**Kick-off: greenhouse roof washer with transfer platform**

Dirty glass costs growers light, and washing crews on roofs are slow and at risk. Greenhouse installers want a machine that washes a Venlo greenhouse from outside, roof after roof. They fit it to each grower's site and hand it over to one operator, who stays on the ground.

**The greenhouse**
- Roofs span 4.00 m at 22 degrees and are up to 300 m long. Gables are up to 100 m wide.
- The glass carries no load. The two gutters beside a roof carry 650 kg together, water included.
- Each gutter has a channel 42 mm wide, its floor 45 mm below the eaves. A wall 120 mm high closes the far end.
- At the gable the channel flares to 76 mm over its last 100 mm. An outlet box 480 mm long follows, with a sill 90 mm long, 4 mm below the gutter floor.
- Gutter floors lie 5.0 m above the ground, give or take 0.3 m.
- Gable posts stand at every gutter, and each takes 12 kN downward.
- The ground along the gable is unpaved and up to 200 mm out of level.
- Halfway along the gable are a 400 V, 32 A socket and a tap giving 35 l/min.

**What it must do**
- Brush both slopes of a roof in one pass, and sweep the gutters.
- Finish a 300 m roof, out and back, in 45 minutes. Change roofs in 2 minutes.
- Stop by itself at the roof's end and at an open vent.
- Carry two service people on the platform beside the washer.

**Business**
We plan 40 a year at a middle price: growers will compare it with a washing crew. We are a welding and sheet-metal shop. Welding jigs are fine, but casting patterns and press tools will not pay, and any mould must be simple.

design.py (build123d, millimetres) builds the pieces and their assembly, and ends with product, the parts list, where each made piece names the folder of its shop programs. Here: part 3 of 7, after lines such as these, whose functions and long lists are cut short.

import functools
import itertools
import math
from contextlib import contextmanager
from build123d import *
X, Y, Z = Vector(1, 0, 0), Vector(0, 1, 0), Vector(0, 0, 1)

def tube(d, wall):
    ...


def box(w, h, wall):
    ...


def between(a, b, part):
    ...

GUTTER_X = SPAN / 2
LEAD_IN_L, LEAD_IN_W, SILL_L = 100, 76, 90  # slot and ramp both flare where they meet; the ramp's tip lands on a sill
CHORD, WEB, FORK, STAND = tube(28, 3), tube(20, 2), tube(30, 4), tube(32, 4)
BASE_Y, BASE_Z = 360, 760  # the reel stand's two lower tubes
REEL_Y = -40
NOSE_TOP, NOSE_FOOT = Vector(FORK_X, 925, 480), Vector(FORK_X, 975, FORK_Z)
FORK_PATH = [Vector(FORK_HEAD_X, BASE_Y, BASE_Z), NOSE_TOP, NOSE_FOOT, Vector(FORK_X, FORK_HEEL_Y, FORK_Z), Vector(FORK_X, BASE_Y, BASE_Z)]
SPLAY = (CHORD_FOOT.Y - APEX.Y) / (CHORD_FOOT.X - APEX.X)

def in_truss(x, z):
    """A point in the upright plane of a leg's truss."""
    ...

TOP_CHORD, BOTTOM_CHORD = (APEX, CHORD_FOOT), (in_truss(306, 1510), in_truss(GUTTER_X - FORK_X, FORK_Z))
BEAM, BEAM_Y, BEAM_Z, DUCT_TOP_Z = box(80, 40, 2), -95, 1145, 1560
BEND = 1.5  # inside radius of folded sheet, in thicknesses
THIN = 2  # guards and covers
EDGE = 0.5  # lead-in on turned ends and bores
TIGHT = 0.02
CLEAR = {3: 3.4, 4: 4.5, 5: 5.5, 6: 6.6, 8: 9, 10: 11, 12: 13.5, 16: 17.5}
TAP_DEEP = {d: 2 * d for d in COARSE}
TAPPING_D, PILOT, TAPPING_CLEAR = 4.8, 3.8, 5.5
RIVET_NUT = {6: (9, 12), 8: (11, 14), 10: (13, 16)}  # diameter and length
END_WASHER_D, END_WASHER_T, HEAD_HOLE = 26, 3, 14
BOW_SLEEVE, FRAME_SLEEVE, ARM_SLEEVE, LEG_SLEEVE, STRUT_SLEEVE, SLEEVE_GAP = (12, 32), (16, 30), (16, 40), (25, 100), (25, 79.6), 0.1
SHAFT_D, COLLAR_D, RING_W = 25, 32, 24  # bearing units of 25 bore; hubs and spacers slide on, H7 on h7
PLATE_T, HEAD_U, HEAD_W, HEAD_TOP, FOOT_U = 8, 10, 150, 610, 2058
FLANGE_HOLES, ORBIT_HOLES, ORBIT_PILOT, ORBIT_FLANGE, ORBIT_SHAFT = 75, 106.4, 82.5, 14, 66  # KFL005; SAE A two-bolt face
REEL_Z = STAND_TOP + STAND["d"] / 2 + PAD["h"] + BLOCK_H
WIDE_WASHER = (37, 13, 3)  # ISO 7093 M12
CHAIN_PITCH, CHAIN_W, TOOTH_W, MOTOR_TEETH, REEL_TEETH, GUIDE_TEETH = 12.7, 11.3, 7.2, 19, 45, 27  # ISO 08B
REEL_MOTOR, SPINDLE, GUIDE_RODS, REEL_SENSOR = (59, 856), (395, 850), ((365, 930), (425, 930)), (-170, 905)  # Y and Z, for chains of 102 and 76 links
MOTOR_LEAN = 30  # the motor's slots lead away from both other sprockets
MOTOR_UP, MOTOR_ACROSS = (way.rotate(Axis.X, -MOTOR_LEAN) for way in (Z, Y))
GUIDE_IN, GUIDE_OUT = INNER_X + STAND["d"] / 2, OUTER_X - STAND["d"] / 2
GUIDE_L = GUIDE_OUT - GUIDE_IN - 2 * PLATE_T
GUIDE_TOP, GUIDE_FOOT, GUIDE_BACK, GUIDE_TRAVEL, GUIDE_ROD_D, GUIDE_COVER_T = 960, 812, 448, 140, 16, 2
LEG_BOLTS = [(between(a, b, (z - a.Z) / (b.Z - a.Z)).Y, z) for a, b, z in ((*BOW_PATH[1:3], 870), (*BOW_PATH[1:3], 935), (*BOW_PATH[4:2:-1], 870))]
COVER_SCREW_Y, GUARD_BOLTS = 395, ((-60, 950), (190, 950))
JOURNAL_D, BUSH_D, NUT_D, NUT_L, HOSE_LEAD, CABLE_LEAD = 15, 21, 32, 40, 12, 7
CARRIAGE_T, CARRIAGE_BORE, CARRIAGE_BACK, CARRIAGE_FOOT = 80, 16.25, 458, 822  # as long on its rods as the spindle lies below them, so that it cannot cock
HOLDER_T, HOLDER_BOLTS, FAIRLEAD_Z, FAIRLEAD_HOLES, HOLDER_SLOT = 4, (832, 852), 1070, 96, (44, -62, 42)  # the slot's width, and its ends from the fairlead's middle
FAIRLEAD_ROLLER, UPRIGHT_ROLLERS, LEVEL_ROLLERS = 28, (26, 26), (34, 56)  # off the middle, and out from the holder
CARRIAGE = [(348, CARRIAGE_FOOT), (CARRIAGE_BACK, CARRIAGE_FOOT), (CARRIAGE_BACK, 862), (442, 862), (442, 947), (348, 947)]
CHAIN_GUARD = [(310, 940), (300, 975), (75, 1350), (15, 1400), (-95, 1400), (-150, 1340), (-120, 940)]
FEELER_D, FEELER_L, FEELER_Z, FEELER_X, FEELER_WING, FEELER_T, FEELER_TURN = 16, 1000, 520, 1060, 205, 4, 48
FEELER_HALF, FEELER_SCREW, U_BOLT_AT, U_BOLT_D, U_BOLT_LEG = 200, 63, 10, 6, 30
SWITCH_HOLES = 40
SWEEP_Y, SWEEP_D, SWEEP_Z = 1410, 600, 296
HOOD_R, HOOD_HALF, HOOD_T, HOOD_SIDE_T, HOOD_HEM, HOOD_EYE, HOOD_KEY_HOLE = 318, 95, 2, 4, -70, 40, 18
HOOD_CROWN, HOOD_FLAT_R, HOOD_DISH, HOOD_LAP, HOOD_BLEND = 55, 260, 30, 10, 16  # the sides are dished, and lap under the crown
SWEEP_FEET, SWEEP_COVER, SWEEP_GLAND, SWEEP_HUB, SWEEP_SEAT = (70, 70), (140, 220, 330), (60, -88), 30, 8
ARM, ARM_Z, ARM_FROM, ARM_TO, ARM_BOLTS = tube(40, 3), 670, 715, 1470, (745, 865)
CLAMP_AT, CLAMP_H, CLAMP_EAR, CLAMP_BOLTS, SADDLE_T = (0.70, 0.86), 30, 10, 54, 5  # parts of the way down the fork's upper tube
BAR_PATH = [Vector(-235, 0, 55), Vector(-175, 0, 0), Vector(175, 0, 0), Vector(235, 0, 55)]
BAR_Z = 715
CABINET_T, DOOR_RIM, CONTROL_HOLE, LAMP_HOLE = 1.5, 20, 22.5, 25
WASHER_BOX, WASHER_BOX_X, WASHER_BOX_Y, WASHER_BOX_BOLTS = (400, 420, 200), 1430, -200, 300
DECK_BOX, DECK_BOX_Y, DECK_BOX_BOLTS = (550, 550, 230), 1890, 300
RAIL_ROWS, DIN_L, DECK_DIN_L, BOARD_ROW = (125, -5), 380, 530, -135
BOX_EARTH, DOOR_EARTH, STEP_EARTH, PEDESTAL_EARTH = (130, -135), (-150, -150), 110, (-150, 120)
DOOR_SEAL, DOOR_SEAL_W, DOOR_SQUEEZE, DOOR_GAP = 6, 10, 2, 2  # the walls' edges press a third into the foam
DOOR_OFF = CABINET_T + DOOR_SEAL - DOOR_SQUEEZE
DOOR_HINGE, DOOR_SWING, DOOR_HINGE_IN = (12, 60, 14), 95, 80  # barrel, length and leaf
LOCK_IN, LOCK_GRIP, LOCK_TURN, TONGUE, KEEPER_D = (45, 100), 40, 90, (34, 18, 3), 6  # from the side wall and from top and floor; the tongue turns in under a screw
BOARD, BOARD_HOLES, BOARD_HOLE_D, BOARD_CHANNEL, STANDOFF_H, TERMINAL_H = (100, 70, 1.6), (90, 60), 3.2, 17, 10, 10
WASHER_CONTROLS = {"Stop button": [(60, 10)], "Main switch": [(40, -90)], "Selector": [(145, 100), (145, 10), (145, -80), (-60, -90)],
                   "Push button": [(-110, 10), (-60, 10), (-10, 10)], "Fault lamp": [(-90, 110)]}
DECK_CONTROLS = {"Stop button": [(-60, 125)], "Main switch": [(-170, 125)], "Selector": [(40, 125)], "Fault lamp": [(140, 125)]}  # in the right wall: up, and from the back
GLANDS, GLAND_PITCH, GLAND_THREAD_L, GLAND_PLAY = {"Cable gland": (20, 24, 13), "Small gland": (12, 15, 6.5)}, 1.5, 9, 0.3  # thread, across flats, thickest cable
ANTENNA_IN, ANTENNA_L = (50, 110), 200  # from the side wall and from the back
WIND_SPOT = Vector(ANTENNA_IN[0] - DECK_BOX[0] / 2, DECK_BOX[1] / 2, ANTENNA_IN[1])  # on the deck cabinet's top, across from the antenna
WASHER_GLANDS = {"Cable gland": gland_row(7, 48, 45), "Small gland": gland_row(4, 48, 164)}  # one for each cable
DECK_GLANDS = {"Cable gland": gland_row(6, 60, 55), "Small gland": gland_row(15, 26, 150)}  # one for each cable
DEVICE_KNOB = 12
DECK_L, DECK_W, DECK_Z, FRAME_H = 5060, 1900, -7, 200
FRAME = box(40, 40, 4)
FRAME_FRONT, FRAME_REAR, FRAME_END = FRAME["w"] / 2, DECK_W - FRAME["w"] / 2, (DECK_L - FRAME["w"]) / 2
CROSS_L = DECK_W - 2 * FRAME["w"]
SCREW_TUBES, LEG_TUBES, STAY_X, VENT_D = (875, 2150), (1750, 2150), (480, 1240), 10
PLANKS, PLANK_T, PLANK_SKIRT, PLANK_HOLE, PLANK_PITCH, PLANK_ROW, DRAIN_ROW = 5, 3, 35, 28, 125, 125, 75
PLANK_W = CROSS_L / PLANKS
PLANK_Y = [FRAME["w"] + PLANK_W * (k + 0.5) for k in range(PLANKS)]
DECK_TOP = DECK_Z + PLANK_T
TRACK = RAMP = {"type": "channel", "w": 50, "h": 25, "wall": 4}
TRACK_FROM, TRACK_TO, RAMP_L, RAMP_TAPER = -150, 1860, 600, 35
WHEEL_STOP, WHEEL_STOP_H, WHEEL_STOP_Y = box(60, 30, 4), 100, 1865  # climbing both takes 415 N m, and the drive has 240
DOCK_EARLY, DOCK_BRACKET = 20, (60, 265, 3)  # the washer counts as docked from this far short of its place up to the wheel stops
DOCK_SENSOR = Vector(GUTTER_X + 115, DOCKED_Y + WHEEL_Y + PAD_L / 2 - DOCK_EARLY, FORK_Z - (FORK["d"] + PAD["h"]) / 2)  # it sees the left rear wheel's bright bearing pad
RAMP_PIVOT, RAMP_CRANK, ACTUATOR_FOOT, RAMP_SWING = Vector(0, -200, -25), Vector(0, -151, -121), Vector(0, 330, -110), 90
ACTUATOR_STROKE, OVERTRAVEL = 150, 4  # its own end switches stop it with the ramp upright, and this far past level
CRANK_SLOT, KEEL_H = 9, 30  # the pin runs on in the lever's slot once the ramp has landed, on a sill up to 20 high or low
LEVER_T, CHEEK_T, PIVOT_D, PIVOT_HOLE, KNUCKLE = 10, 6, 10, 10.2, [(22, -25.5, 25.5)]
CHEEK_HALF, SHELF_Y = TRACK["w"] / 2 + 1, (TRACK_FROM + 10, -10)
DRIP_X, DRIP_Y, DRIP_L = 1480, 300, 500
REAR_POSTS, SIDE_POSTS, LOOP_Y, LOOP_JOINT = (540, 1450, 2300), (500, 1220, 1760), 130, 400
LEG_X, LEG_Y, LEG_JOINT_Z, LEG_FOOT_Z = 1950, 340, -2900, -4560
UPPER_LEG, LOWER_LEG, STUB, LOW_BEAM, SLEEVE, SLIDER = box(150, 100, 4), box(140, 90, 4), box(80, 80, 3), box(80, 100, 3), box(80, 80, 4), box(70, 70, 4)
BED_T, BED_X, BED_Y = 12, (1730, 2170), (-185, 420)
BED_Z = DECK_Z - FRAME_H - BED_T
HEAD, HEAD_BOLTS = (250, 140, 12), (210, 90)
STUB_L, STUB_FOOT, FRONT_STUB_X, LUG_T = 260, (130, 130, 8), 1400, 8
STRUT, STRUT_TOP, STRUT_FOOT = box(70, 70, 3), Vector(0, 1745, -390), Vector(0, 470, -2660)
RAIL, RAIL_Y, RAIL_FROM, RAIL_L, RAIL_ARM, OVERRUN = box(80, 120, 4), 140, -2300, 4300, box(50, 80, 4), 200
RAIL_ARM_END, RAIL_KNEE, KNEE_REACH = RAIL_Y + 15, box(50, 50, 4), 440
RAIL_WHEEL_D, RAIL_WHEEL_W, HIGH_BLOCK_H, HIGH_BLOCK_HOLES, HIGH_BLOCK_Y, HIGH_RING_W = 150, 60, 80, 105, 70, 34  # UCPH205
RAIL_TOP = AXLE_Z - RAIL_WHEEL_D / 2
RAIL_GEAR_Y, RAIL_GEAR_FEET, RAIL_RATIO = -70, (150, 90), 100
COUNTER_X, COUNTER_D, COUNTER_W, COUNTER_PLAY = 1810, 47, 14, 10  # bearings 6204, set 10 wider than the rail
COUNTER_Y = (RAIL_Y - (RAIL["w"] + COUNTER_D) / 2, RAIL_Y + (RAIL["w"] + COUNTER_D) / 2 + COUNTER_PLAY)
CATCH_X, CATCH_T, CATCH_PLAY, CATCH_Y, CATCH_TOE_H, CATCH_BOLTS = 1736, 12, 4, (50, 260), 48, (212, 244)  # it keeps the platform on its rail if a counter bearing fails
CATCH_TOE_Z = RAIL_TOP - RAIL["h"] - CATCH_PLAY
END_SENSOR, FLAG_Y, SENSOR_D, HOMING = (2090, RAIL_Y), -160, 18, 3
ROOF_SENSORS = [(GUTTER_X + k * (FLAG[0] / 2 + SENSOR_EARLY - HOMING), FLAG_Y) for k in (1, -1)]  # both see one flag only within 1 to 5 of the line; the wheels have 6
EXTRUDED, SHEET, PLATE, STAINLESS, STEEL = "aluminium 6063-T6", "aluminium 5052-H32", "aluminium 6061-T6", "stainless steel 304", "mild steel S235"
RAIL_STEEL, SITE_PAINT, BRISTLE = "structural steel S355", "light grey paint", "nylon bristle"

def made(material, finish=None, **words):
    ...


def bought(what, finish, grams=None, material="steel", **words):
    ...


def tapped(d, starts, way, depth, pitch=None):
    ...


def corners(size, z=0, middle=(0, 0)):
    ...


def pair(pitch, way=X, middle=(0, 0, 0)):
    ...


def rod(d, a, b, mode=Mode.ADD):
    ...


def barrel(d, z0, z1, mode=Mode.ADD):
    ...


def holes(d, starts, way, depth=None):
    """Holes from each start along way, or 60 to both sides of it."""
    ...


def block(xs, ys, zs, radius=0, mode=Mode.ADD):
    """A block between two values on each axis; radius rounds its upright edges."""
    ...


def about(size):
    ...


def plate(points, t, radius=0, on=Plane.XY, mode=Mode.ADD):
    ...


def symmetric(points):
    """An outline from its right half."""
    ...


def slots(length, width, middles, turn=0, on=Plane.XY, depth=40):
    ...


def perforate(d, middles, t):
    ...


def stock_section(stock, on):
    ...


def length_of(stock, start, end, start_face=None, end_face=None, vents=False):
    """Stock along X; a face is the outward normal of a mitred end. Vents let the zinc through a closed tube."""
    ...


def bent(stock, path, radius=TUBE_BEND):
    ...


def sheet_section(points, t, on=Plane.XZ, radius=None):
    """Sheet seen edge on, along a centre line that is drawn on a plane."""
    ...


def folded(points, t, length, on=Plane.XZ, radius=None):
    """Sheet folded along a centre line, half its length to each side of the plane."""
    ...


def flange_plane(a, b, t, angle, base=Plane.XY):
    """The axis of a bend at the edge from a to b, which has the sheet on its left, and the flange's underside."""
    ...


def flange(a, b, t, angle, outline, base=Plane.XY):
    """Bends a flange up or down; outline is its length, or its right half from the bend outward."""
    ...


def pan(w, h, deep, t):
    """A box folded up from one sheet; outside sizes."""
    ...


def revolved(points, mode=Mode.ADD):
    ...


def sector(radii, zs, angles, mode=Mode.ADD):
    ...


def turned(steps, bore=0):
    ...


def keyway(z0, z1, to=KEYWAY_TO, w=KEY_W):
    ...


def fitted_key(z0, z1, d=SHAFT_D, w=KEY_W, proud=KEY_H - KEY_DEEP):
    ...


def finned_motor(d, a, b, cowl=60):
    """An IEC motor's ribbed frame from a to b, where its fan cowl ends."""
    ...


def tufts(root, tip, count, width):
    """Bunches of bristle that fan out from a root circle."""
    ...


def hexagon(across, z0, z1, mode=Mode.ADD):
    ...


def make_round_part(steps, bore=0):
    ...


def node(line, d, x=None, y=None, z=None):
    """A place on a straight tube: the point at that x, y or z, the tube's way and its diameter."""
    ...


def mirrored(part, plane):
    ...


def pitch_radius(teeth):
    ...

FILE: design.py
def chain(teeth, distance):
    """From the motor's sprocket at the origin to the other on X: link plates all round, rollers along the free runs."""
    r0, r1 = pitch_radius(MOTOR_TEETH), pitch_radius(teeth)
    normals = [Y.rotate(Axis.Z, math.degrees(math.asin((r1 - r0) / distance)))]
    normals.append(Vector(normals[0].X, -normals[0].Y))
    far = X * distance
    with BuildPart() as p:
        with BuildSketch(Plane.XY.offset(TOOTH_W / 2 + 0.2)) as links:
            for grow, mode in ((5.5, Mode.ADD), (-5.5, Mode.SUBTRACT)):
                with BuildLine():
                    for normal in normals:
                        Line(normal * (r0 + grow), far + normal * (r1 + grow))
                    ThreePointArc(normals[0] * (r0 + grow), -X * (r0 + grow), normals[1] * (r0 + grow))
                    ThreePointArc(far + normals[0] * (r1 + grow), far + X * (r1 + grow), far + normals[1] * (r1 + grow))
                make_face(mode=mode)
        extrude(amount=(CHAIN_W - TOOTH_W) / 2)
        mirror(about=Plane.XY)
        for normal in normals:
            a, b = normal * r0, far + normal * r1
            run = [a + (b - a).normalized() * (k * CHAIN_PITCH) for k in range(int((b - a).length / CHAIN_PITCH))]
            with Locations(*[v for v in run if v.length > r0 + 8.5 and (v - far).length > r1 + 8.5]):
                Cylinder(4.25, TOOTH_W + 1)
    return p.part


@bought("roller chain 08B, stainless, 102 links", "blackened steel")
def make_long_chain():
    return chain(REEL_TEETH, math.dist(REEL_MOTOR, (REEL_Y, REEL_Z)))


@bought("roller chain 08B, stainless, 76 links", "blackened steel")
def make_short_chain():
    return chain(GUIDE_TEETH, math.dist(REEL_MOTOR, SPINDLE))


@bought("large washer ISO 7093 M12", "stainless steel", material=STAINLESS)
def make_wide_washer():
    return make_round_part([(WIDE_WASHER[0], 0, WIDE_WASHER[2])], WIDE_WASHER[1])


def guide_seats(legs):
    perforate(BUSH_D, [SPINDLE], PLATE_T)
    perforate(CLEAR[8], GUIDE_RODS, PLATE_T)
    perforate(6, legs, PLATE_T)
    holes(4, [(COVER_SCREW_Y, GUIDE_TOP, PLATE_T / 2)], -Y, 12)


@made(PLATE, threads=tapped(SENSOR_D, [REEL_SENSOR], Z, PLATE_T, 1))
def make_drive_plate():
    """The motor slides down in its slots to tension both chains."""
    y, z = REEL_MOTOR
    with BuildPart() as p:
        plate([(-330, GUIDE_FOOT + 28), (y - 130, GUIDE_FOOT), (y - 70, z - 68), (y + 70, z - 68), (y + 130, GUIDE_FOOT), (GUIDE_BACK, GUIDE_FOOT),
               (GUIDE_BACK, GUIDE_TOP), (-200, GUIDE_TOP), (-330, 895)], PLATE_T, 10)
        slots(ORBIT_PILOT + 16, ORBIT_PILOT + 1, [REEL_MOTOR], 90 - MOTOR_LEAN)
        slots(28, CLEAR[12], [(v.Y, v.Z) for v in pair(ORBIT_HOLES, MOTOR_ACROSS, (0, y, z))], 90 - MOTOR_LEAN)
        perforate(SENSOR_D, [REEL_SENSOR], PLATE_T)
        perforate(TAPPING_CLEAR, GUARD_BOLTS, PLATE_T)
        guide_seats(LEG_BOLTS)
    return p.part


@made(PLATE)
def make_guide_plate():
    with BuildPart() as p:
        plate([(290, GUIDE_FOOT), (GUIDE_BACK, GUIDE_FOOT), (GUIDE_BACK, GUIDE_TOP), (205, GUIDE_TOP)], PLATE_T, 10)
        guide_seats(LEG_BOLTS[:2])
    return p.part


GUIDE_ROD = [(GUIDE_ROD_D, 0, GUIDE_L)]


@made(STAINLESS)
def make_guide_rod():
    with BuildPart() as p:
        turned(GUIDE_ROD)
        holes(8, [(0, 0, 0)], Z, TAP_DEEP[8])
        holes(8, [(0, 0, GUIDE_L)], -Z, TAP_DEEP[8])
    return p.part


@bought("flanged bronze bush 15 x 21 x 8", "bronze", material="bronze")
def make_guide_bush():
    return make_round_part([(BUSH_D + 2 * TIGHT, -PLATE_T, 0), (27, 0, 2)], JOURNAL_D + 0.06)


def guide_spindle():
    inner, outer, stop = GUIDE_IN - GUTTER_X, GUIDE_OUT - GUTTER_X, GUIDE_TRAVEL + NUT_L / 2
    with BuildPart() as p:
        turned([(JOURNAL_D, inner, -224), (20, -224, -stop - 8), (28, -stop - 8, -stop), (20, -stop, stop), (28, stop, stop + 8),
                (20, stop + 8, outer - PLATE_T - 2.2), (JOURNAL_D, outer - PLATE_T - 2.2, outer)])
        fitted_key(-252, -228, JOURNAL_D, 5, 2)
    return p.part


def follower_nut():
    """A screw in the carriage reaches into its pocket."""
    with BuildPart() as p:
        turned([(NUT_D - 0.1, *about(NUT_L))], 20.2)
        holes(6.1, [(0, -NUT_D / 2, 0)], Y, 4.8)
    return p.part


HOSE_SCREW, CABLE_SCREW = (f"self-reversing lead screw 20 mm, lead {lead}, with follower nut" for lead in (HOSE_LEAD, CABLE_LEAD))


@bought(HOSE_SCREW, "stainless steel")
def make_hose_spindle():
    return guide_spindle()


@bought(HOSE_SCREW, "bronze", material="bronze")
def make_hose_follower():
    return follower_nut()


@bought(CABLE_SCREW, "stainless steel")
def make_cable_spindle():
    return guide_spindle()


@bought(CABLE_SCREW, "bronze", material="bronze")
def make_cable_follower():
    return follower_nut()


@made("acetal (POM)", "white plastic")
def make_guide_carriage():
    with BuildPart() as p:
        plate(CARRIAGE, CARRIAGE_T, 7, Plane.XY.offset(-CARRIAGE_T / 2))
        holes(NUT_D, [SPINDLE], Z)
        holes(CARRIAGE_BORE, GUIDE_RODS, Z)
        holes(6, [(CARRIAGE_BACK, z) for z in HOLDER_BOLTS], -X, 16)
        holes(6, [(SPINDLE[0], CARRIAGE_FOOT)], Y, SPINDLE[1] - CARRIAGE_FOOT)
    return p.part


@made(SHEET)
def make_roller_holder():
    with BuildPart() as p:
        plate(symmetric([(20, CARRIAGE_FOOT), (20, 900), (60, FAIRLEAD_Z - 60), (60, FAIRLEAD_Z + 60)]), HOLDER_T, 8)
        slots(HOLDER_SLOT[2] - HOLDER_SLOT[1], HOLDER_SLOT[0], [(0, FAIRLEAD_Z + sum(HOLDER_SLOT[1:]) / 2)], 90)
        perforate(CLEAR[6], [*((0, z) for z in HOLDER_BOLTS), *pair(FAIRLEAD_HOLES, X, (0, FAIRLEAD_Z))], HOLDER_T)
    return p.part


@bought("hose fairlead with two upright and two level rollers", "light grey plastic", 550, "acetal", threads=tapped(6, pair(FAIRLEAD_HOLES), Z, 14))
def make_fairlead():
    """With 350 m wound on, its rollers keep the hose 13 above the guide's cover, and 12 off the holder's slot."""
    (x, near), (y, far) = UPRIGHT_ROLLERS, LEVEL_ROLLERS
    with BuildPart() as p:
        for k in (1, -1):
            block((k * FAIRLEAD_HOLES / 2 - 7, k * FAIRLEAD_HOLES / 2 + 7), about(110), (0, 14))
            block(about(110), (k * 51 - 4, k * 51 + 4), (0, 42))
            block((k * 46 - 3, k * 46 + 3), about(110), (0, far + 10))
            for d, length in ((FAIRLEAD_ROLLER, 82), (8, 96)):
                rod(d, *pair(length, Y, (k * x, 0, near)))
                rod(d, *pair(length, X, (0, k * y, far)))
        holes(6, pair(FAIRLEAD_HOLES), Z, 14)
    return p.part


@made(SHEET)
def make_guide_cover():
    top, back = GUIDE_TOP + GUIDE_COVER_T / 2, GUIDE_BACK + 3
    with BuildPart() as p:
        folded([(335, top), (back, top), (back, 888)], GUIDE_COVER_T, GUIDE_L + 2 * PLATE_T, Plane.YZ, 8)
        holes(CLEAR[4], pair(GUIDE_L + PLATE_T, X, (0, COVER_SCREW_Y, top)), Z)
    return p.part


@made(SHEET)
def make_right_chain_guard():
    with BuildPart() as p:
        plate(CHAIN_GUARD, THIN)
        for a, b in itertools.pairwise(map(Vector, CHAIN_GUARD[1:5])):
            way = (b - a).normalized()
            flange(tuple(a + way * 3)[:2], tuple(b - way * 3)[:2], THIN, 90, 66)
        slots(200, 54, [(REEL_Y - 73, REEL_Z)], depth=2 * THIN)
        perforate(PILOT, GUARD_BOLTS, THIN)
    return p.part


@made(SHEET)
def make_left_chain_guard():
    return mirrored(make_right_chain_guard(), Plane.XY)


SENSOR_L, SENSOR_PLUG = 100, 116
SENSOR_BODY = [(SENSOR_D, 0, SENSOR_L), (12, SENSOR_L, SENSOR_PLUG)]
SENSOR_THREAD = [{"male": True, "d": SENSOR_D, "pitch": 1, "from": [0, 0, 0], "to": [0, 0, SENSOR_L]}]


@bought("inductive sensor M18 x 1, 24 V, factor 1: range 12 on steel and aluminium", "chrome", 110, "brass", threads=SENSOR_THREAD)
def make_proximity_sensor():
    return make_round_part(SENSOR_BODY)


@bought("diffuse light sensor M18 x 1, 24 V, range 60, IP67", "chrome", 90, "brass", threads=SENSOR_THREAD)
def make_dock_sensor():
    return make_round_part(SENSOR_BODY)


@bought("thin lock nut M18 x 1", "chrome", material="brass", threads=tapped(SENSOR_D, [(0, 0, 0)], Z, 4, 1))
def make_sensor_nut():
    with BuildPart() as p:
        hexagon(24, 0, 4)
        holes(SENSOR_D, [(0, 0, 0)], Z)
    return p.part


# ================================================================ washer: vent feelers and gutter brush

FEELER_SEATS = [node(chord, CHORD["d"], x=FEELER_X + U_BOLT_AT)[:2] for chord in (TOP_CHORD, BOTTOM_CHORD)]
FEELER_MID, U_BOLT_PITCH = sum(seat.Z for seat, _ in FEELER_SEATS) / 2, CHORD["d"] + U_BOLT_D
FEELER_BASE = Plane(in_truss(FEELER_X, FEELER_MID) + Vector(-SPLAY, 1, 0).normalized() * (CHORD["d"] / 2), x_dir=Z, z_dir=Vector(-SPLAY, 1, 0))
FEELER_FACE = flange_plane((-70, -25), (70, -25), FEELER_T, FEELER_TURN, FEELER_BASE)[1]


def u_bolt_legs(seat, way):
    return pair(U_BOLT_PITCH, way.cross(FEELER_BASE.z_dir), seat)


def u_shape(d, radius, leg):
    """Round bar, bent over the Y axis; its legs hang down."""
    with BuildLine() as line:
        Line((-radius, 0, -leg), (-radius, 0, 0))
        ThreePointArc((-radius, 0, 0), (0, 0, radius), (radius, 0, 0))
        Line((radius, 0, 0), (radius, 0, -leg))
    sweep(stock_section({"type": "round", "d": d}, Plane((-radius, 0, -leg))), path=line.wire())


@bought("stainless U-bolt M6 for 28 mm tube", "stainless steel", material=STAINLESS,
        threads=[{**thread, "male": True} for thread in tapped(U_BOLT_D, pair(U_BOLT_PITCH, X, (0, 0, -U_BOLT_LEG)), Z, 20)])
def make_chord_bolt():
    with BuildPart() as p:
        u_shape(U_BOLT_D, U_BOLT_PITCH / 2, U_BOLT_LEG)
    return p.part


@made(SHEET)
def make_feeler_bracket():
    """Has holes for the chords of either hand."""
    with BuildPart() as p:
        plate(symmetric([(FEELER_HALF, -25), (FEELER_HALF, 32), (120, 45)]), FEELER_T)
        a, b = (FEELER_BASE.to_local_coords(v) for v in u_bolt_legs(*FEELER_SEATS[0]))
        perforate(U_BOLT_D + 1, list(itertools.product((a.X, b.X, -a.X, -b.X), (a.Y, b.Y))), FEELER_T)
        wing = flange((-70, -25), (70, -25), FEELER_T, FEELER_TURN, FEELER_WING)
        plate(symmetric([(25, 30), (48, 70), (48, FEELER_WING - 55)]), FEELER_T, 8, wing, Mode.SUBTRACT)
        holes(CLEAR[5], [wing.from_local_coords((x, FEELER_WING - 22)) for x in about(SWITCH_HOLES)], wing.z_dir, FEELER_T)
    return p.part


@bought("limit switch with holder for a 16 mm rod, IP67", "dark grey paint", 350, "zinc", threads=tapped(5, pair(SWITCH_HOLES), Z, 10) + tapped(5, [(0, FEELER_SCREW, 15)], -Z, 10))
def make_feeler_switch():
    with BuildPart() as p:
        block(about(100), about(40), (0, 32), 4)
        rod(18, (0, 0, 16), (0, 40, 16))
        rod(26, (-75, 45, 16), (75, 45, 16))
        block(about(30), (50, FEELER_SCREW + 7), (5, 27))
        block(about(150), (45, FEELER_SCREW + 7), (15, 17), mode=Mode.SUBTRACT)
        holes(FEELER_D, [(-75, 45, 16)], X, 150)
        holes(5, [(0, FEELER_SCREW, 15)], -Z, 10)
        holes(CLEAR[5], [(0, FEELER_SCREW, 17)], Z, 10)
        holes(5, pair(SWITCH_HOLES), Z, 10)
    return p.part

@bought("carbon tube 16 x 1 x 1000", "black plastic", 75, "carbon fibre")
def make_feeler():
    with BuildPart() as p:
        length_of(tube(FEELER_D, 1), 0, FEELER_L)
    return p.part


FORK_WAY = Vector(0, NOSE_TOP.Y - BASE_Y, NOSE_TOP.Z - BASE_Z).normalized()
FORK_UP = X.cross(FORK_WAY)
CLAMPS = [between(*FORK_PATH[:2], part) for part in CLAMP_AT]
SADDLE = Plane(Vector(GUTTER_X, CLAMPS[0].Y, CLAMPS[0].Z) + FORK_UP * CLAMP_H, x_dir=X, z_dir=FORK_UP)


def clamp_half():
    rod(42, *pair(36))
    block(about(20), about(CLAMP_BOLTS + 14), about(2 * CLAMP_EAR))
    split(bisect_by=Plane.XY.offset(1), keep=Keep.TOP)


@bought("scaffold half clamp for 30 mm tube, base tapped M10", "zinc steel", threads=tapped(10, [(0, 0, CLAMP_H)], -Z, 13) + tapped(6, pair(CLAMP_BOLTS, Y, Z), Z, CLAMP_EAR - 1))
def make_scaffold_clamp():
    with BuildPart() as p:
        clamp_half()
        block(about(36), about(32), (1, CLAMP_H))
        holes(FORK["d"], [(0, 0, 0)], X)
        holes(10, [(0, 0, CLAMP_H)], -Z, 13)
        holes(6, pair(CLAMP_BOLTS, Y), Z)
    return p.part


@bought("scaffold clamp cap for 30 mm tube", "zinc steel")
def make_clamp_cap():
    with BuildPart() as p:
        clamp_half()
        holes(FORK["d"], [(0, 0, 0)], X)
        holes(CLEAR[6], pair(CLAMP_BOLTS, Y), Z)
    return p.part


CLAMP_HOLES = [SADDLE.to_local_coords(Vector(GUTTER_X + k * c.X, c.Y, c.Z) + FORK_UP * CLAMP_H) for c in CLAMPS for k in (1, -1)]


@made(SHEET)
def make_arm_saddle():
    with BuildPart() as p:
        plate(symmetric([(CLAMP_HOLES[0].X + 28, -28), (CLAMP_HOLES[2].X + 24, CLAMP_HOLES[2].Y + 28)]), SADDLE_T, 12)
        perforate(CLEAR[10], CLAMP_HOLES, SADDLE_T)
    return p.part


@made(SHEET)
def make_arm_cheek():
    """The arm swings on its first bolt; the second, in the slot, sets the brush's height."""
    foot = [SADDLE.from_local_coords((0, y, SADDLE_T)) for y in (-20, CLAMP_HOLES[2].Y + 20)]
    with BuildPart() as p:
        plate([*((v.Y, v.Z) for v in foot), (ARM_BOLTS[1] + 28, ARM_Z - 20), (ARM_BOLTS[1] + 22, ARM_Z + 42), (ARM_BOLTS[0] - 22, ARM_Z + 26)], SADDLE_T)
        perforate(CLEAR[10], [(ARM_BOLTS[0], ARM_Z)], SADDLE_T)
        slots(44, CLEAR[10] + 1, [(ARM_BOLTS[1], ARM_Z)], 90)
    return p.part


@made(EXTRUDED)
def make_brush_arm():
    with BuildPart() as p:
        length_of(ARM, ARM_FROM, ARM_TO)
        holes(ARM_SLEEVE[0] + SLEEVE_GAP, [(y, 0, 0) for y in ARM_BOLTS], Y)
    return p.part


@bought("ribbed plug for 40 mm round tube", "black plastic", material="HDPE")
def make_arm_plug():
    return make_round_part([(ARM["d"] - 2 * ARM["wall"] + 0.1, -14, 0), (ARM["d"], 0, 4)])


def hood_section():
    mid, rim = HOOD_SIDE_T / 2, HOOD_HALF - HOOD_CROWN + HOOD_LAP
    return sheet_section([(0, mid), (HOOD_FLAT_R, mid), (HOOD_R - mid, HOOD_DISH), (HOOD_R - mid, rim)], HOOD_SIDE_T, radius=HOOD_BLEND)


def hood_side():
    revolve(hood_section(), Axis.Z)
    split(bisect_by=Plane((0, HOOD_HEM, 0), z_dir=Y), keep=Keep.TOP)


@made(SHEET)
def make_outer_hood_side():
    with BuildPart() as p:
        hood_side()
        perforate(HOOD_KEY_HOLE, corners(SWEEP_FEET), HOOD_SIDE_T)  # lets the key through to the motor's screws
        perforate(HOOD_EYE, [(0, 0)], HOOD_SIDE_T)  # and to the brush's screw
    return p.part


COVER_SCREWS = corners((SWEEP_COVER[1] + 28, 200), 0, (0, 65))


@made(SHEET)
def make_inner_hood_side():
    with BuildPart() as p:
        hood_side()
        perforate(HOOD_EYE, [(0, 0)], HOOD_SIDE_T)
        perforate(CLEAR[8], corners(SWEEP_FEET), HOOD_SIDE_T)
        perforate(PILOT, COVER_SCREWS, HOOD_SIDE_T)
    return p.part


HOOD_WRAP = 205  # degrees; the brush goes in through what stays open


@made(SHEET)
def make_hood_wrap():
    with BuildPart() as p:
        with BuildSketch(Plane.XZ.rotated((0, 0, 90 - HOOD_WRAP / 2))):
            with Locations((HOOD_R + HOOD_T / 2, 0)):
                Rectangle(HOOD_T, 2 * HOOD_CROWN)
        revolve(axis=Axis.Z, revolution_arc=HOOD_WRAP)
    return p.part


@made(SHEET)
def make_hood_lug():
    with BuildPart() as p:
        plate(symmetric([(65, HOOD_R - 10), (45, ARM_Z - SWEEP_Z + 10), (22, BAR_Z - SWEEP_Z)]), SADDLE_T)
        perforate(2 * (HOOD_R + HOOD_T), [(0, 0)], SADDLE_T)
        perforate(WEB["d"], [(0, BAR_Z - SWEEP_Z)], SADDLE_T)
    return p.part


@made(EXTRUDED)
def make_hose_bar():
    with BuildPart() as p:
        bent(WEB, BAR_PATH)
    return p.part


SWEEP_UNIT = "worm gearbox motor 400 V 0.37 kW, 5:1, keyed shaft 25"


@bought(SWEEP_UNIT, "#3f6fa8 paint", 7500, threads=tapped(8, corners(SWEEP_FEET), -Z, 16))
def make_sweep_motor():
    with BuildPart() as p:
        block(about(104), about(104), (-116, 0), 10)
        finned_motor(110, (0, 52, -60), (0, 215, -60), 45)
        holes(8, corners(SWEEP_FEET), -Z, 16)
        barrel(SHAFT_D + 0.1, -30, 0, Mode.SUBTRACT)
        barrel(60.2, -70.1, -29.9, Mode.SUBTRACT)
    return p.part


@bought(SWEEP_UNIT, "steel", threads=tapped(8, [(0, 0, HOOD_HALF + SWEEP_SEAT)], -Z, 19))
def make_sweep_shaft():
    with BuildPart() as p:
        turned([(60, -70, -30), (SHAFT_D, -30, HOOD_HALF + SWEEP_SEAT)])
        fitted_key(HOOD_HALF - 26, HOOD_HALF + 4)
        holes(8, [(0, 0, HOOD_HALF + SWEEP_SEAT)], -Z, 19)
    return p.part


@bought("gutter wheel brush 600 mm, nylon bristle, keyed bore 25", "black plastic", 3500, BRISTLE)
def make_gutter_brush():
    r = SWEEP_D / 2
    with BuildPart() as p:
        extrude(tufts(80, r, 36, 34), 40, both=True)
        revolved([(0, -SWEEP_HUB), (80, -SWEEP_HUB), (r - 90, -38), (r - 35, -13), (r + 1, -13), (r + 1, 13), (r - 35, 13), (r - 90, 38), (80, SWEEP_HUB), (0, SWEEP_HUB)], Mode.INTERSECT)
        barrel(SHAFT_D + 0.1, -SWEEP_HUB, SWEEP_SEAT, Mode.SUBTRACT)
        keyway(-SWEEP_HUB, SWEEP_SEAT)
        holes(CLEAR[8], [(0, 0, 0)], Z)
    return p.part


def cover_outline(grow):
    deep, wide = SWEEP_COVER[0] + grow, SWEEP_COVER[1] / 2 + grow
    return [(wide, deep - 40), (wide - 40, deep)]


@made(SHEET)
def make_motor_cover():
    wide = SWEEP_COVER[1] / 2 - 1
    with BuildPart() as p:
        folded(symmetric([(wide + 27, 1), (wide, 1), *cover_outline(-1)]), THIN, SWEEP_COVER[2])
        holes(TAPPING_CLEAR, corners((SWEEP_COVER[1] + 28, 200)), Z, THIN)
    return p.part


@made(SHEET)
def make_motor_cover_top():
    with BuildPart() as p:
        plate(symmetric([(SWEEP_COVER[1] / 2, 1), *cover_outline(0)]), THIN, 3)
        perforate(gland_hole("Cable gland"), [SWEEP_GLAND[::-1]], THIN)
    return p.part


KEEPER_DOWN = LOCK_GRIP - DOOR_OFF - KEEPER_D / 2


def lock_spots(size):
    return pair(size[1] - 2 * LOCK_IN[1], Y, (LOCK_IN[0] - size[0] / 2, 0, size[2] + DOOR_OFF))


def keeper_spots(size):
    return [Vector(-size[0] / 2, spot.Y, size[2] - KEEPER_DOWN) for spot in lock_spots(size)]


def antenna_spot(size):
    return Vector(size[0] / 2 - ANTENNA_IN[0], size[1] / 2, ANTENNA_IN[1])


def gland_hole(name):
    return GLANDS[name][0] + GLAND_PLAY


def cabinet(size, bolts, bolt_z, glands, side_controls=(), on_top=()):
    """Lies on its back, with its floor toward -Y."""
    with BuildPart() as p:
        pan(*size, CABINET_T)
        holes(8.7, pair(bolts, X, (0, -size[1] / 2, bolt_z)), Y)
        for name, spots in glands.items():
            holes(gland_hole(name), [(x, -size[1] / 2, z) for x, z in spots], Y)
        holes(gland_hole("Small gland"), [antenna_spot(size), *on_top], Y)
        for spots in side_controls:
            holes(CONTROL_HOLE, [(size[0] / 2, y, z) for y, z in spots], X)
        perforate(4.2, corners(BOARD_HOLES, 0, (0, BOARD_ROW)), CABINET_T)
        perforate(6, [BOX_EARTH], CABINET_T)
        holes(8.7, keeper_spots(size), X)
    return p.part


def door(size, controls=()):
    """Lies on its face; its rim laps over the cabinet's walls."""
    with BuildPart() as p:
        pan(*(side + 2 * (CABINET_T + DOOR_GAP) for side in size[:2]), DOOR_RIM + DOOR_OFF, CABINET_T)
        for spots in controls:
            perforate(CONTROL_HOLE, [(-x, y) for x, y in spots], CABINET_T)
        perforate(6, [(-DOOR_EARTH[0], DOOR_EARTH[1])], CABINET_T)
        perforate(CONTROL_HOLE, [(-v.X, v.Y) for v in lock_spots(size)], CABINET_T)
    return p.part


@made(STAINLESS, "#d9d7dc paint")
def make_washer_cabinet():
    return cabinet(WASHER_BOX, WASHER_BOX_BOLTS, BEAM_Y - WASHER_BOX_Y, WASHER_GLANDS)


@made(STAINLESS, "black paint")
def make_washer_door():
    return door(WASHER_BOX, WASHER_CONTROLS.values())


@made(STAINLESS, "#d9d7dc paint")
def make_deck_cabinet():
    return cabinet(DECK_BOX, DECK_BOX_BOLTS, DECK_BOX[2] / 2, DECK_GLANDS, DECK_CONTROLS.values(), [WIND_SPOT])


@made(STAINLESS, "#d9d7dc paint")
def make_deck_door():
    return door(DECK_BOX)


def door_seal(size):
    """Lies against the door's rim, so that it cannot slip off the walls' edges."""
    wide, high = (side + 2 * DOOR_GAP for side in size[:2])
    with BuildPart() as p:
        block(about(wide), about(high), (0, DOOR_SEAL))
        fillet(p.edges().group_by(Axis.Z)[0], BEND * CABINET_T)
        block(about(wide - 2 * DOOR_SEAL_W), about(high - 2 * DOOR_SEAL_W), (0, DOOR_SEAL), mode=Mode.SUBTRACT)
    return p.part


@bought("self-adhesive foam strip 10 x 6, 1.6 m", "black rubber", material="foam EPDM")
def make_washer_door_seal():
    return door_seal(WASHER_BOX)


@bought("self-adhesive foam strip 10 x 6, 2.2 m", "black rubber", material="foam EPDM")
def make_deck_door_seal():
    return door_seal(DECK_BOX)


def hinge_pin_half(size, face, captive):
    """The fixed half, about Z; its leaf lies along -Y, on a wall at x = face. A peg ends the swing."""
    d, length, leaf = size
    with BuildPart() as p:
        turned([(d, -length / 2, 0), (d / 2, 0, 0.4 * length)])
        block(sorted((face, 0)), (-leaf, -1), (-length / 2, -1))
        sector((d / 4 + 1, d / 2 - 2 * EDGE), (0, d / 3), (-40, 0))
        if captive:
            barrel(d / 2 + 3, 0.3 * length, 0.35 * length)
    return p.part


def hinge_socket_half(size, swing, captive):
    """Its leaf lies along +Y, and opens toward +X."""
    d, length, leaf = size
    with BuildPart() as p:
        turned([(d, 0, length / 2)])
        block((-d / 2 - EDGE, 0), (1, leaf), (1, length / 2))
        barrel(d / 2 + 0.1, 0, 0.4 * length + 1, Mode.SUBTRACT)
        sector((d / 4 - 1, d / 2 + 1), (0, d / 3 + 0.5), (-45, swing), Mode.SUBTRACT)
        if captive:
            barrel(d / 2 + 3.2, 0.3 * length - 0.1, 0.35 * length + 0.1, Mode.SUBTRACT)
    return p.part


@bought("stainless weld-on lift-off hinge 12 x 60 with stop, pin half", "stainless steel", material=STAINLESS)
def make_door_hinge_pin():
    return mirrored(hinge_pin_half(DOOR_HINGE, -DOOR_HINGE[0] / 2 - EDGE - DOOR_GAP - CABINET_T, False), Plane.XZ)


@bought("stainless weld-on lift-off hinge 12 x 60 with stop, socket half", "stainless steel", material=STAINLESS)
def make_door_hinge_socket():
    return mirrored(hinge_socket_half(DOOR_HINGE, DOOR_SWING, False), Plane.XZ)


LOCK_UNIT, TONGUE_Z = "snap-in quarter-turn lock 22 mm with double-bit insert and friction ring, grip 40", -LOCK_GRIP - TONGUE[2]


@bought(LOCK_UNIT, "chrome", material="PA6")
def make_lock_body():
    with BuildPart() as p:
        snap_stem(CONTROL_HOLE, CABINET_T)
        turned([(20, 2 - LOCK_GRIP, 0), (28, 0, 5)])
        holes(12.1, [(0, 0, 0)], Z)
        barrel(16.1, -4.1, 5, Mode.SUBTRACT)
        sector((5, 9), (-20.1, -13.9), (-20, 20 + LOCK_TURN), Mode.SUBTRACT)
    return p.part


@bought(LOCK_UNIT, "chrome", material="zinc", threads=tapped(5, [(0, 0, TONGUE_Z)], Z, 12))
def make_lock_spindle():
    with BuildPart() as p:
        turned([(12, -LOCK_GRIP, -4), (16, -4, -1), (5, -1, 4)])
        block(about(13), about(2), (-1, 4))
        sector((5, 8.8), (-20, -14), (-20, 20))
        block(about(8), about(8), (TONGUE_Z + 0.2, -LOCK_GRIP))
        holes(5, [(0, 0, TONGUE_Z)], Z, 12)
    return p.part


@bought("tongue 34 with ramps for a quarter-turn lock, square hole 8", "zinc steel")
def make_lock_tongue():
    with BuildPart() as p:
        block((-TONGUE[1] / 2, TONGUE[0]), about(TONGUE[1]), (TONGUE_Z, -LOCK_GRIP), 6)
        block(about(8.1), about(8.1), (TONGUE_Z, -LOCK_GRIP), mode=Mode.SUBTRACT)
        for k in (1, -1):  # the ramps draw the door into its seal
            edge = k * TONGUE[1] / 2
            plate([(edge / 3, -LOCK_GRIP), (edge, -LOCK_GRIP), (edge, -LOCK_GRIP - DOOR_SQUEEZE)], TONGUE[0], on=Plane.YZ.offset(TONGUE[1] / 2), mode=Mode.SUBTRACT)
    return p.part


def mounting_rail(length):
    with BuildPart() as p:
        plate(symmetric([(13.5, 0), (13.5, 6.5), (17.5, 6.5), (17.5, 7.5), (12.5, 7.5), (12.5, 1)]), length, on=Plane.YZ.offset(-length / 2))
    return p.part


@bought("stainless mounting rail EN 60715, 35 x 7.5 x 380", "stainless steel", material=STAINLESS)
def make_mounting_rail():
    return mounting_rail(DIN_L)


@bought("stainless mounting rail EN 60715, 35 x 7.5 x 530", "stainless steel", material=STAINLESS)
def make_long_mounting_rail():
    return mounting_rail(DECK_DIN_L)


def rail_device(w, h, deep, knob=0):
    """Clips on a 35 mm rail; terminals step down at top and bottom."""
    with BuildPart() as p:
        block(about(w), about(h), (3, 0.7 * deep))
        block(about(w), about(0.55 * h), (3, deep))
        block(about(w), about(35), (6.5, 7.5), mode=Mode.SUBTRACT)
        block(about(w), about(34), (3, 6.5), mode=Mode.SUBTRACT)
        holes(4, [(x, k * 0.39 * h, 0.7 * deep) for x in (-w / 4, w / 4) for k in (1, -1)], -Z, 5)
        if knob:
            barrel(knob, deep, deep + DEVICE_KNOB)
    return p.part


@bought("modular programmable controller 24 V, 32 inputs, 16 outputs", "#2f7fc1 plastic", 420, "PC")
def make_controller():
    return rail_device(110, 100, 75)


@bought("wide-range power supply 180 to 550 V in, 24 V 10 A out", "aluminium", 650, "aluminium")
def make_power_supply():
    return rail_device(60, 110, 115)


@bought("safety radio 868 MHz 0.5 W, 24 V, with antenna socket, data channel, stop input and stop relay 8 A", "light grey plastic", 200, "PC")
def make_radio():
    return rail_device(36, 100, 75)


@bought("safety relay 24 V, two two-channel inputs for stops in series, three contacts 8 A", "#e8c312 plastic", 190, "PA6")
def make_safety_relay():
    return rail_device(22, 100, 110)


@bought("terminal strip 4 mm2 with earth terminals, 10 ways", "light grey plastic", 150, "PA6")
def make_terminal_strip():
    return rail_device(62, 60, 48)


@bought("three-level terminal strip 1.5 mm2, 36 ways", "light grey plastic", 180, "PA6")
def make_signal_strip():
    return rail_device(62, 90, 62)


@bought("frequency inverter 400 V 0.75 kW", "dark grey plastic", 1000, "PC")
def make_inverter():
    return rail_device(72, 125, 135, 22)


@bought("circuit breaker 400 V, three poles, C6", "white plastic", 330, "PA6")
def make_circuit_breaker():
    return rail_device(54, 85, 72)


@bought("residual current breaker 400 V 40 A 30 mA, type B", "white plastic", 400, "PA6")
def make_residual_breaker():
    return rail_device(72, 85, 72)


@bought("motor breaker 400 V with adjustable electronic trip 1 to 12 A", "white plastic", 300, "PA6")
def make_motor_breaker():
    return rail_device(45, 90, 80, 28)


@bought("contactor 400 V 12 A, coil 24 V, with one break contact", "light grey plastic", 320, "PA6")
def make_contactor():
    return rail_device(45, 80, 88)


@made("FR4", "green plastic")
def make_driver_board():
    with BuildPart() as p:
        block(about(BOARD[0]), about(BOARD[1]), (0, BOARD[2]))
        perforate(BOARD_HOLE_D, corners(BOARD_HOLES), BOARD[2])
    return p.part


def snap_stem(d, wall):
    revolved([(0, 0), (d / 2, 0), (d / 2, -wall - 0.1), (d / 2 + 0.4, -wall - 0.1), (d / 2 - 0.6, -8), (0, -8)])


def panel_control(*front):
    """Snaps into a 22 mm panel hole."""
    snap_stem(CONTROL_HOLE, CABINET_T)
    barrel(20, -45, -8)
    for step in front:
        barrel(*step)


@bought("emergency stop button 22 mm, two break contacts", "#c8201e plastic", material="PA6")
def make_stop_button():
    with BuildPart() as p:
        panel_control((60, 0, 2), (26, 2, 20), (40, 20, 34))
        fillet(p.edges().sort_by(Axis.Z)[-1], 8)
    return p.part


@bought("main switch 400 V 25 A, 22 mm mounting", "black plastic", material="PA6")
def make_main_switch():
    with BuildPart() as p:
        panel_control((44, 8, 16))
        block(about(64), about(64), (0, 8), 6)
        block(about(10), about(46), (16, 32), 3)
    return p.part


@bought("selector switch 22 mm, three positions", "black plastic", material="PA6")
def make_selector():
    with BuildPart() as p:
        panel_control((30, 0, 10))
        block(about(8), about(28), (10, 26), 2)
    return p.part


@bought("push button 22 mm", "chrome", material="PA6")
def make_push_button():
    with BuildPart() as p:
        panel_control((30, 0, 9), (22, 9, 12))
    return p.part


@bought("LED signal lamp 22 mm, 24 V", "#e8901a plastic", material="PC")
def make_fault_lamp():
    with BuildPart() as p:
        panel_control((30, 0, 6), (24, 6, 16))
    return p.part


def gland_thread(name, male=True):
    ends = (-GLAND_THREAD_L, 0) if male else (0, 5)
    return [{"male": male, "d": GLANDS[name][0], "pitch": GLAND_PITCH, "from": [0, 0, ends[0]], "to": [0, 0, ends[1]]}]


def gland(d, across, bore):
    """Sealing washer, body and dome nut, drawn as one; its seal is drawn wide open"""
    with BuildPart() as p:
        turned([(d, -GLAND_THREAD_L, across + 4)])
        barrel(across - 0.5, 0, 1.5)
        hexagon(across, 1.5, 5.5)
        hexagon(across, 9, across)
        holes(bore, [(0, 0, 0)], Z)
    return p.part


def gland_nut(d, across, _):
    with BuildPart() as p:
        hexagon(across + 2, 0, 5)
        holes(d, [(0, 0, 0)], Z)
    return p.part


@bought("cable gland M20 x 1.5 with sealing washer, IP68, grips 7 to 13 mm", "black plastic", material="PA6", threads=gland_thread("Cable gland"))
def make_cable_gland():
    return gland(*GLANDS["Cable gland"])


@bought("gland lock nut M20 x 1.5", "black plastic", material="PA6", threads=gland_thread("Cable gland", False))
def make_cable_gland_nut():
    return gland_nut(*GLANDS["Cable gland"])


@bought("cable gland M12 x 1.5 with sealing washer, IP68, grips 3 to 6.5 mm", "black plastic", material="PA6", threads=gland_thread("Small gland"))
def make_small_gland():
    return gland(*GLANDS["Small gland"])


@bought("gland lock nut M12 x 1.5", "black plastic", material="PA6", threads=gland_thread("Small gland", False))
def make_small_gland_nut():
    return gland_nut(*GLANDS["Small gland"])


@bought("ultrasonic wind gauge 24 V with adjustable switching output, IP67, on a sealed stud M12 x 1.5, with lead", "light grey plastic", 250, "PC", threads=gland_thread("Small gland"))
def make_wind_gauge():
    with BuildPart() as p:
        turned([(GLANDS["Small gland"][0], -GLAND_THREAD_L, 0), (26, 0, 10), (16, 10, 200), (60, 200, 225), (14, 225, 250), (60, 250, 262)])
    return p.part


@bought("whip antenna 868 MHz, 2 dBi, IP67, on a sealed stud M12 x 1.5, with coax lead and SMA plug", "black plastic", 70, "PA6", threads=gland_thread("Small gland"))
def make_antenna():
    with BuildPart() as p:
        stud = GLANDS["Small gland"][0] / 2
        revolved([(0, -GLAND_THREAD_L), (stud, -GLAND_THREAD_L), (stud, 0), (13, 0), (13, 10), (7, 34), (4, ANTENNA_L), (0, ANTENNA_L)])
        fillet(p.edges().sort_by(Axis.Z)[-1], 3)
    return p.part


# ================================================================ platform: deck

def nut_holes(d, spots, way):
    """Holes for rivet nuts in the wall of a frame tube that looks along way."""
    holes(RIVET_NUT[d][0], spots, way, FRAME["w"])


def one_wall_holes(spots, stock):
    """The screws' heads pass the wall at +Z, and clamp the other one."""
    holes(HEAD_HOLE, spots, Z, stock["h"])
    holes(CLEAR[8], spots, -Z, stock["h"])


@made(STEEL)
def make_front_chord():
    with BuildPart() as p:
        length_of(FRAME, *about(DECK_L))
    return p.part


@made(STEEL)
def make_rear_chord():
    with BuildPart() as p:
        length_of(FRAME, *about(DECK_L))
        nut_holes(8, [(k * x, 0, 0) for x in REAR_POSTS for k in (1, -1)], Y)
    return p.part


@made(STEEL)
def make_cross_tube():
    with BuildPart() as p:
        length_of(FRAME, *about(CROSS_L), vents=True)
    return p.part


@made(STEEL)
def make_screw_tube():
    with BuildPart() as p:
        length_of(FRAME, *about(CROSS_L), vents=True)
        nut_holes(6, [(y - DECK_W / 2 + k * PLANK_ROW, 0, 0) for y in PLANK_Y for k in (1, -1)], Z)
    return p.part


@made(STEEL)
def make_end_tube():
    with BuildPart() as p:
        length_of(FRAME, *about(CROSS_L))
        holes(VENT_D, [(k * (CROSS_L / 2 - 35), FRAME["w"] / 2, 0) for k in (1, -1)], -Y, FRAME["wall"] + 1)
        nut_holes(8, [(y - DECK_W / 2, 0, 0) for y in SIDE_POSTS], -Y)
    return p.part


FRAME_GAP = FRAME_H - 2 * FRAME["h"]
FRAME_STAY = box(30, 30, 3)


@made(STEEL)
def make_frame_post():
    with BuildPart() as p:
        length_of(FRAME, 0, FRAME_GAP, vents=True)
    return p.part


@made(STEEL)
def make_frame_stay():
    with BuildPart() as p:
        length_of(FRAME_STAY, 0, FRAME_GAP * math.sqrt(2), Vector(-1, 0, -1), Vector(1, 0, 1), vents=True)
    return p.part


RAIL_GEAR_BOLTS = corners(RAIL_GEAR_FEET, 0, (LEG_X, RAIL_GEAR_Y))
HIGH_BLOCK_BOLTS = corners((HIGH_BLOCK_HOLES, 2 * HIGH_BLOCK_Y), 0, (LEG_X, RAIL_Y))
LEG_HEAD_BOLTS = corners(HEAD_BOLTS, 0, (LEG_X, LEG_Y))
BED_MID = Vector(LEG_X, 0, 0)
SENSOR_SEATS = [Vector(v) - BED_MID for v in (END_SENSOR, *ROOF_SENSORS)]


@made(STEEL, threads=tapped(SENSOR_D, SENSOR_SEATS, Z, BED_T, 1))
def make_bed_plate():
    """Carries a wheel set and a leg under the deck."""
    with BuildPart() as p:
        block([x - LEG_X for x in BED_X], BED_Y, (0, BED_T), 15)
        perforate(10, [v - BED_MID for v in RAIL_GEAR_BOLTS + HIGH_BLOCK_BOLTS], BED_T)
        perforate(12, [v - BED_MID for v in LEG_HEAD_BOLTS], BED_T)
        perforate(CLEAR[16], [(COUNTER_X - LEG_X, y) for y in COUNTER_Y], BED_T)
        perforate(SENSOR_D, SENSOR_SEATS, BED_T)
    return p.part


CATCH_HOLES = [(y, CATCH_TOE_Z - CATCH_TOE_H / 2) for y in CATCH_BOLTS]


@made(STEEL, threads=tapped(10, CATCH_HOLES, Z, CATCH_T))
def make_catch_plate():
    """Straddles the rail; the front finger ends above the rail's arms."""
    front, rear = RAIL_Y - RAIL["w"] / 2 - CATCH_PLAY, RAIL_Y + RAIL["w"] / 2 + COUNTER_PLAY + CATCH_PLAY
    tip, throat, foot = CATCH_TOE_Z + 16, RAIL_TOP + 15, CATCH_TOE_Z - CATCH_TOE_H
    with BuildPart() as p:
        plate([(CATCH_Y[0] - 20, BED_Z), (CATCH_Y[0], tip), (front, tip), (front, throat), (rear, throat), (rear, foot), (CATCH_Y[1], foot), (CATCH_Y[1], BED_Z)], CATCH_T, 6)
        perforate(10, CATCH_HOLES, CATCH_T)
    return p.part


@made(STEEL)
def make_catch_toe():
    """Reaches under the rail, past the ends of its arms; it is screwed on once the platform stands there."""
    with BuildPart() as p:
        block((RAIL_ARM_END + 7, CATCH_Y[1] + 4), (CATCH_TOE_Z - CATCH_TOE_H, CATCH_TOE_Z), (0, CATCH_T), 4)
        perforate(CLEAR[10], CATCH_HOLES, CATCH_T)
    return p.part


@made(STEEL)
def make_stub():
    with BuildPart() as p:
        length_of(STUB, 0, STUB_L, vents=True)
    return p.part


@made(STEEL)
def make_stub_foot():
    with BuildPart() as p:
        block(about(STUB_FOOT[0]), about(STUB_FOOT[1]), (0, STUB_FOOT[2]), 12)
    return p.part


def lug(reach, half, hole, t):
    """Stands on the edge x = 0, with its eye at reach."""
    with BuildPart() as p:
        plate([(0, -half), (reach + 26, -26), (reach + 26, 26), (0, half)], t)
        fillet(p.edges().filter_by(Axis.Z).group_by(Axis.X)[-1], 18)
        perforate(hole, [(reach, 0)], t)
    return p.part


@made(STEEL)
def make_stub_lug():
    return lug(FRAME_REAR + 20 - STRUT_TOP.Y, 60, CLEAR[16], LUG_T)


@made(STEEL)
def make_leg_lug():
    return lug(STRUT_FOOT.Y - LEG_Y - UPPER_LEG["h"] / 2, 60, CLEAR[16], LUG_T)


@made(STEEL)
def make_actuator_lug():
    return lug(ACTUATOR_FOOT.Z - BED_Z - BED_T, 40, PIVOT_HOLE, LUG_T)


@bought("weld-on lifting and anchor eye, 1 t", "zinc steel")
def make_deck_eye():
    with BuildPart() as p:
        plate(symmetric([(36, 0), (36, 24), (12, 66)]), 12, on=Plane.XZ.offset(-6))
        holes(32, [(0, 0, 30)], Y)
    return p.part


@made(SHEET)
def make_plank():
    """Lies from the deck's middle to its end; its skirts hang between the cross tubes."""
    half, count = PLANK_W / 2 - 0.5 - (1 + BEND) * PLANK_T, int(DECK_L / 2 // PLANK_PITCH)
    tubes = sorted({0, *SCREW_TUBES, *LEG_TUBES, FRAME_END})
    with BuildPart() as p:
        block((0.5, DECK_L / 2), (-half, half), (0, PLANK_T))
        for a, b in itertools.pairwise(tubes):
            flange((a + 25, -half), (b - 25, -half), PLANK_T, -90, PLANK_SKIRT - 8)
            flange((b - 25, half), (a + 25, half), PLANK_T, -90, PLANK_SKIRT - 8)
        perforate(PLANK_HOLE, [(PLANK_PITCH * (k + 0.5), y) for k in range(count) for y in (-PLANK_ROW, 0, PLANK_ROW) if abs(PLANK_PITCH * (k + 0.5) - SCREW_TUBES[1]) > 40], PLANK_T)
        perforate(CLEAR[8], [(PLANK_PITCH * k, j * DRAIN_ROW) for k in range(1, count) for j in (1, -1)], PLANK_T)
        perforate(CLEAR[6], [(x, j * PLANK_ROW) for x in SCREW_TUBES for j in (1, -1)], PLANK_T)
    return p.part


def plank_hole(x, y):
    """The hole in the deck that lies nearest."""
    return Vector(math.copysign(PLANK_PITCH * (abs(x) // PLANK_PITCH + 0.5), x), min((v + k * PLANK_ROW for v in PLANK_Y for k in (-1, 0, 1)), key=lambda v: abs(v - y)), 0)


CABINET_DROPS, PUMP_DROP = [(k * PLANK_PITCH / 2, PLANK_Y[-1] + PLANK_ROW) for k in (-3, -1, 1, 3)], (440, 586)
FILL_DROP, PRESSURE_DROP, FILTER_DROP, DOCK_DROP = (190, 1075), (-560, 97), (-690, 1803), (-2310, 1803)


@bought("snap bushing for a 28 mm hole", "black plastic", material="PA6")
def make_deck_bushing():
    with BuildPart() as p:
        snap_stem(PLANK_HOLE, PLANK_T)
        barrel(PLANK_HOLE + 4, 0, 1.5)
        holes(PLANK_HOLE - 3, [(0, 0, 0)], Z)
    return p.part


@made(EXTRUDED)
def make_wheel_track():
    with BuildPart() as p:
        length_of(TRACK, TRACK_FROM, TRACK_TO)
    return p.part


@made(STEEL)
def make_wheel_stop():
    """Ends a track: the wheel switch trips on it, and 90 later the wheel meets it."""
    with BuildPart() as p:
        length_of(WHEEL_STOP, 0, WHEEL_STOP_H, vents=True)
    return p.part


@made(SHEET)
def make_dock_bracket():
    """A channel that stands on the deck over a cross tube."""
    wide, high, t = DOCK_BRACKET
    half = (wide - t) / 2
    with BuildPart() as p:
        folded([(wide / 2, half), (t / 2, half), (t / 2, -half), (wide / 2, -half)], t, high, Plane.XY.offset(high / 2))
        holes(SENSOR_D + 0.5, [(0, 0, DOCK_SENSOR.Z - DECK_TOP)], X)
    return p.part


@made(EXTRUDED)
def make_ramp():
    with BuildPart() as p:
        length_of(RAMP, 0, RAMP_L - LEAD_IN_L)
    return p.part


@made(SHEET)
def make_ramp_mouth():
    """Its splayed walls lead a wheel into the channel."""
    t = RAMP["wall"]
    root, tip, high = RAMP["w"] / 2 - (1 + BEND) * t, LEAD_IN_W / 2 - BEND * t, RAMP["h"] - (1 + BEND) * t
    with BuildPart() as p:
        plate([(0, -root), (LEAD_IN_L, -tip), (LEAD_IN_L, tip), (0, root)], t)
        for k in (1, -1):
            near, far = (between(Vector(0, k * root), Vector(LEAD_IN_L, k * tip), part) for part in (0.02, 1))
            wall = flange(*(tuple(v)[:2] for v in (far, near)[::k]), t, 90, high)
            end = k * (far - near).length / 2
            plate([(end, 4), (end, high), (end - k * RAMP_TAPER, high)], t, on=wall, mode=Mode.SUBTRACT)
    return p.part


@made(PLATE)
def make_ramp_lever():
    """Runs on under the channel as a keel: 1.6 kN from a wheel, midway between pivot and sill, is 55 MPa."""
    crank, top, reach = RAMP_CRANK - RAMP_PIVOT, -RAMP["wall"] - RAMP_PIVOT.Z, RAMP_L - LEAD_IN_L
    onward = X.cross(crank).normalized()
    slot = crank + onward * (CRANK_SLOT / 2)
    with BuildPart() as p:
        plate([(0, top), (-reach, top), (-reach, top - 8), (120 - reach, top - KEEL_H), (-60, top - KEEL_H), (-26, -26), (crank.Y - 20, crank.Z - 8), (crank.Y + 12, crank.Z - 22),
               (crank.Y + 32, crank.Z + 6), (22, 0), (16, 16)], LEVER_T, on=Plane.XY.offset(-LEVER_T / 2))
        holes(KNUCKLE[0][0], [(0, 0, 0)], Z)
        slots(PIVOT_HOLE + CRANK_SLOT, PIVOT_HOLE, [(slot.Y, slot.Z)], onward.get_angle(Y))
    return p.part


@made(PLATE)
def make_ramp_knuckle():
    with BuildPart() as p:
        turned(KNUCKLE, PIVOT_HOLE)
    return p.part


@made(STEEL)
def make_ramp_cheek():
    """A pair stands out from the front chord, and carries the ramp's pivot and the end of the track."""
    root = -RAMP_PIVOT.Y
    with BuildPart() as p:
        plate([(-18, -18), (root, DECK_Z - FRAME["h"] - RAMP_PIVOT.Z), (root, 44), (40, 44), (-18, 14)], CHEEK_T)
        fillet(p.edges().filter_by(Axis.Z).group_by(Axis.X)[0], 10)
        perforate(PIVOT_HOLE, [(0, 0)], CHEEK_T)
    return p.part


@made(STEEL)
def make_track_shelf():
    with BuildPart() as p:
        block(about(2 * CHEEK_HALF), SHELF_Y, (-CHEEK_T, 0))
    return p.part


ACTUATOR_UNIT, ACTUATOR_L = f"linear actuator 24 V 2000 N, stroke {ACTUATOR_STROKE}, self-locking, with end switches and their signal contacts", (RAMP_CRANK - ACTUATOR_FOOT).length


@bought(ACTUATOR_UNIT, "dark grey paint", 2200, "aluminium")
def make_actuator_case():
    with BuildPart() as p:
        block((-13, 40), about(15), about(26))
        block((36, 90), (-80, 22), about(56), 10)
        rod(40, (90, 0, 0), (375, 0, 0))
        rod(50, (90, -52, 0), (210, -52, 0))
        holes(22.2, [(100, 0, 0)], X, 300)
        holes(PIVOT_D + 0.2, [(0, 0, 0)], Y)
    return p.part

@bought(ACTUATOR_UNIT, "chrome", 600)
def make_actuator_rod():
    with BuildPart() as p:
        rod(22, (100 + OVERTRAVEL, 0, 0), (ACTUATOR_L - 90, 0, 0))
        block((ACTUATOR_L - 96, ACTUATOR_L + 13), about(24), about(24))
        block((ACTUATOR_L - 86, ACTUATOR_L + 13), about(LEVER_T + 0.6), about(24), mode=Mode.SUBTRACT)
        holes(PIVOT_D + 0.2, [(ACTUATOR_L, 0, 0)], Y)
    return p.part


@made(SHEET)
def make_drip_tray():
    """Catches what drips from a roller's lower end."""
    with BuildPart() as p:
        folded([(-40, 1), (0, 1), (0, 150), (70, 150), (350, 36), (400, 36), (400, 1), (440, 1)], THIN, DRIP_L)
    return p.part
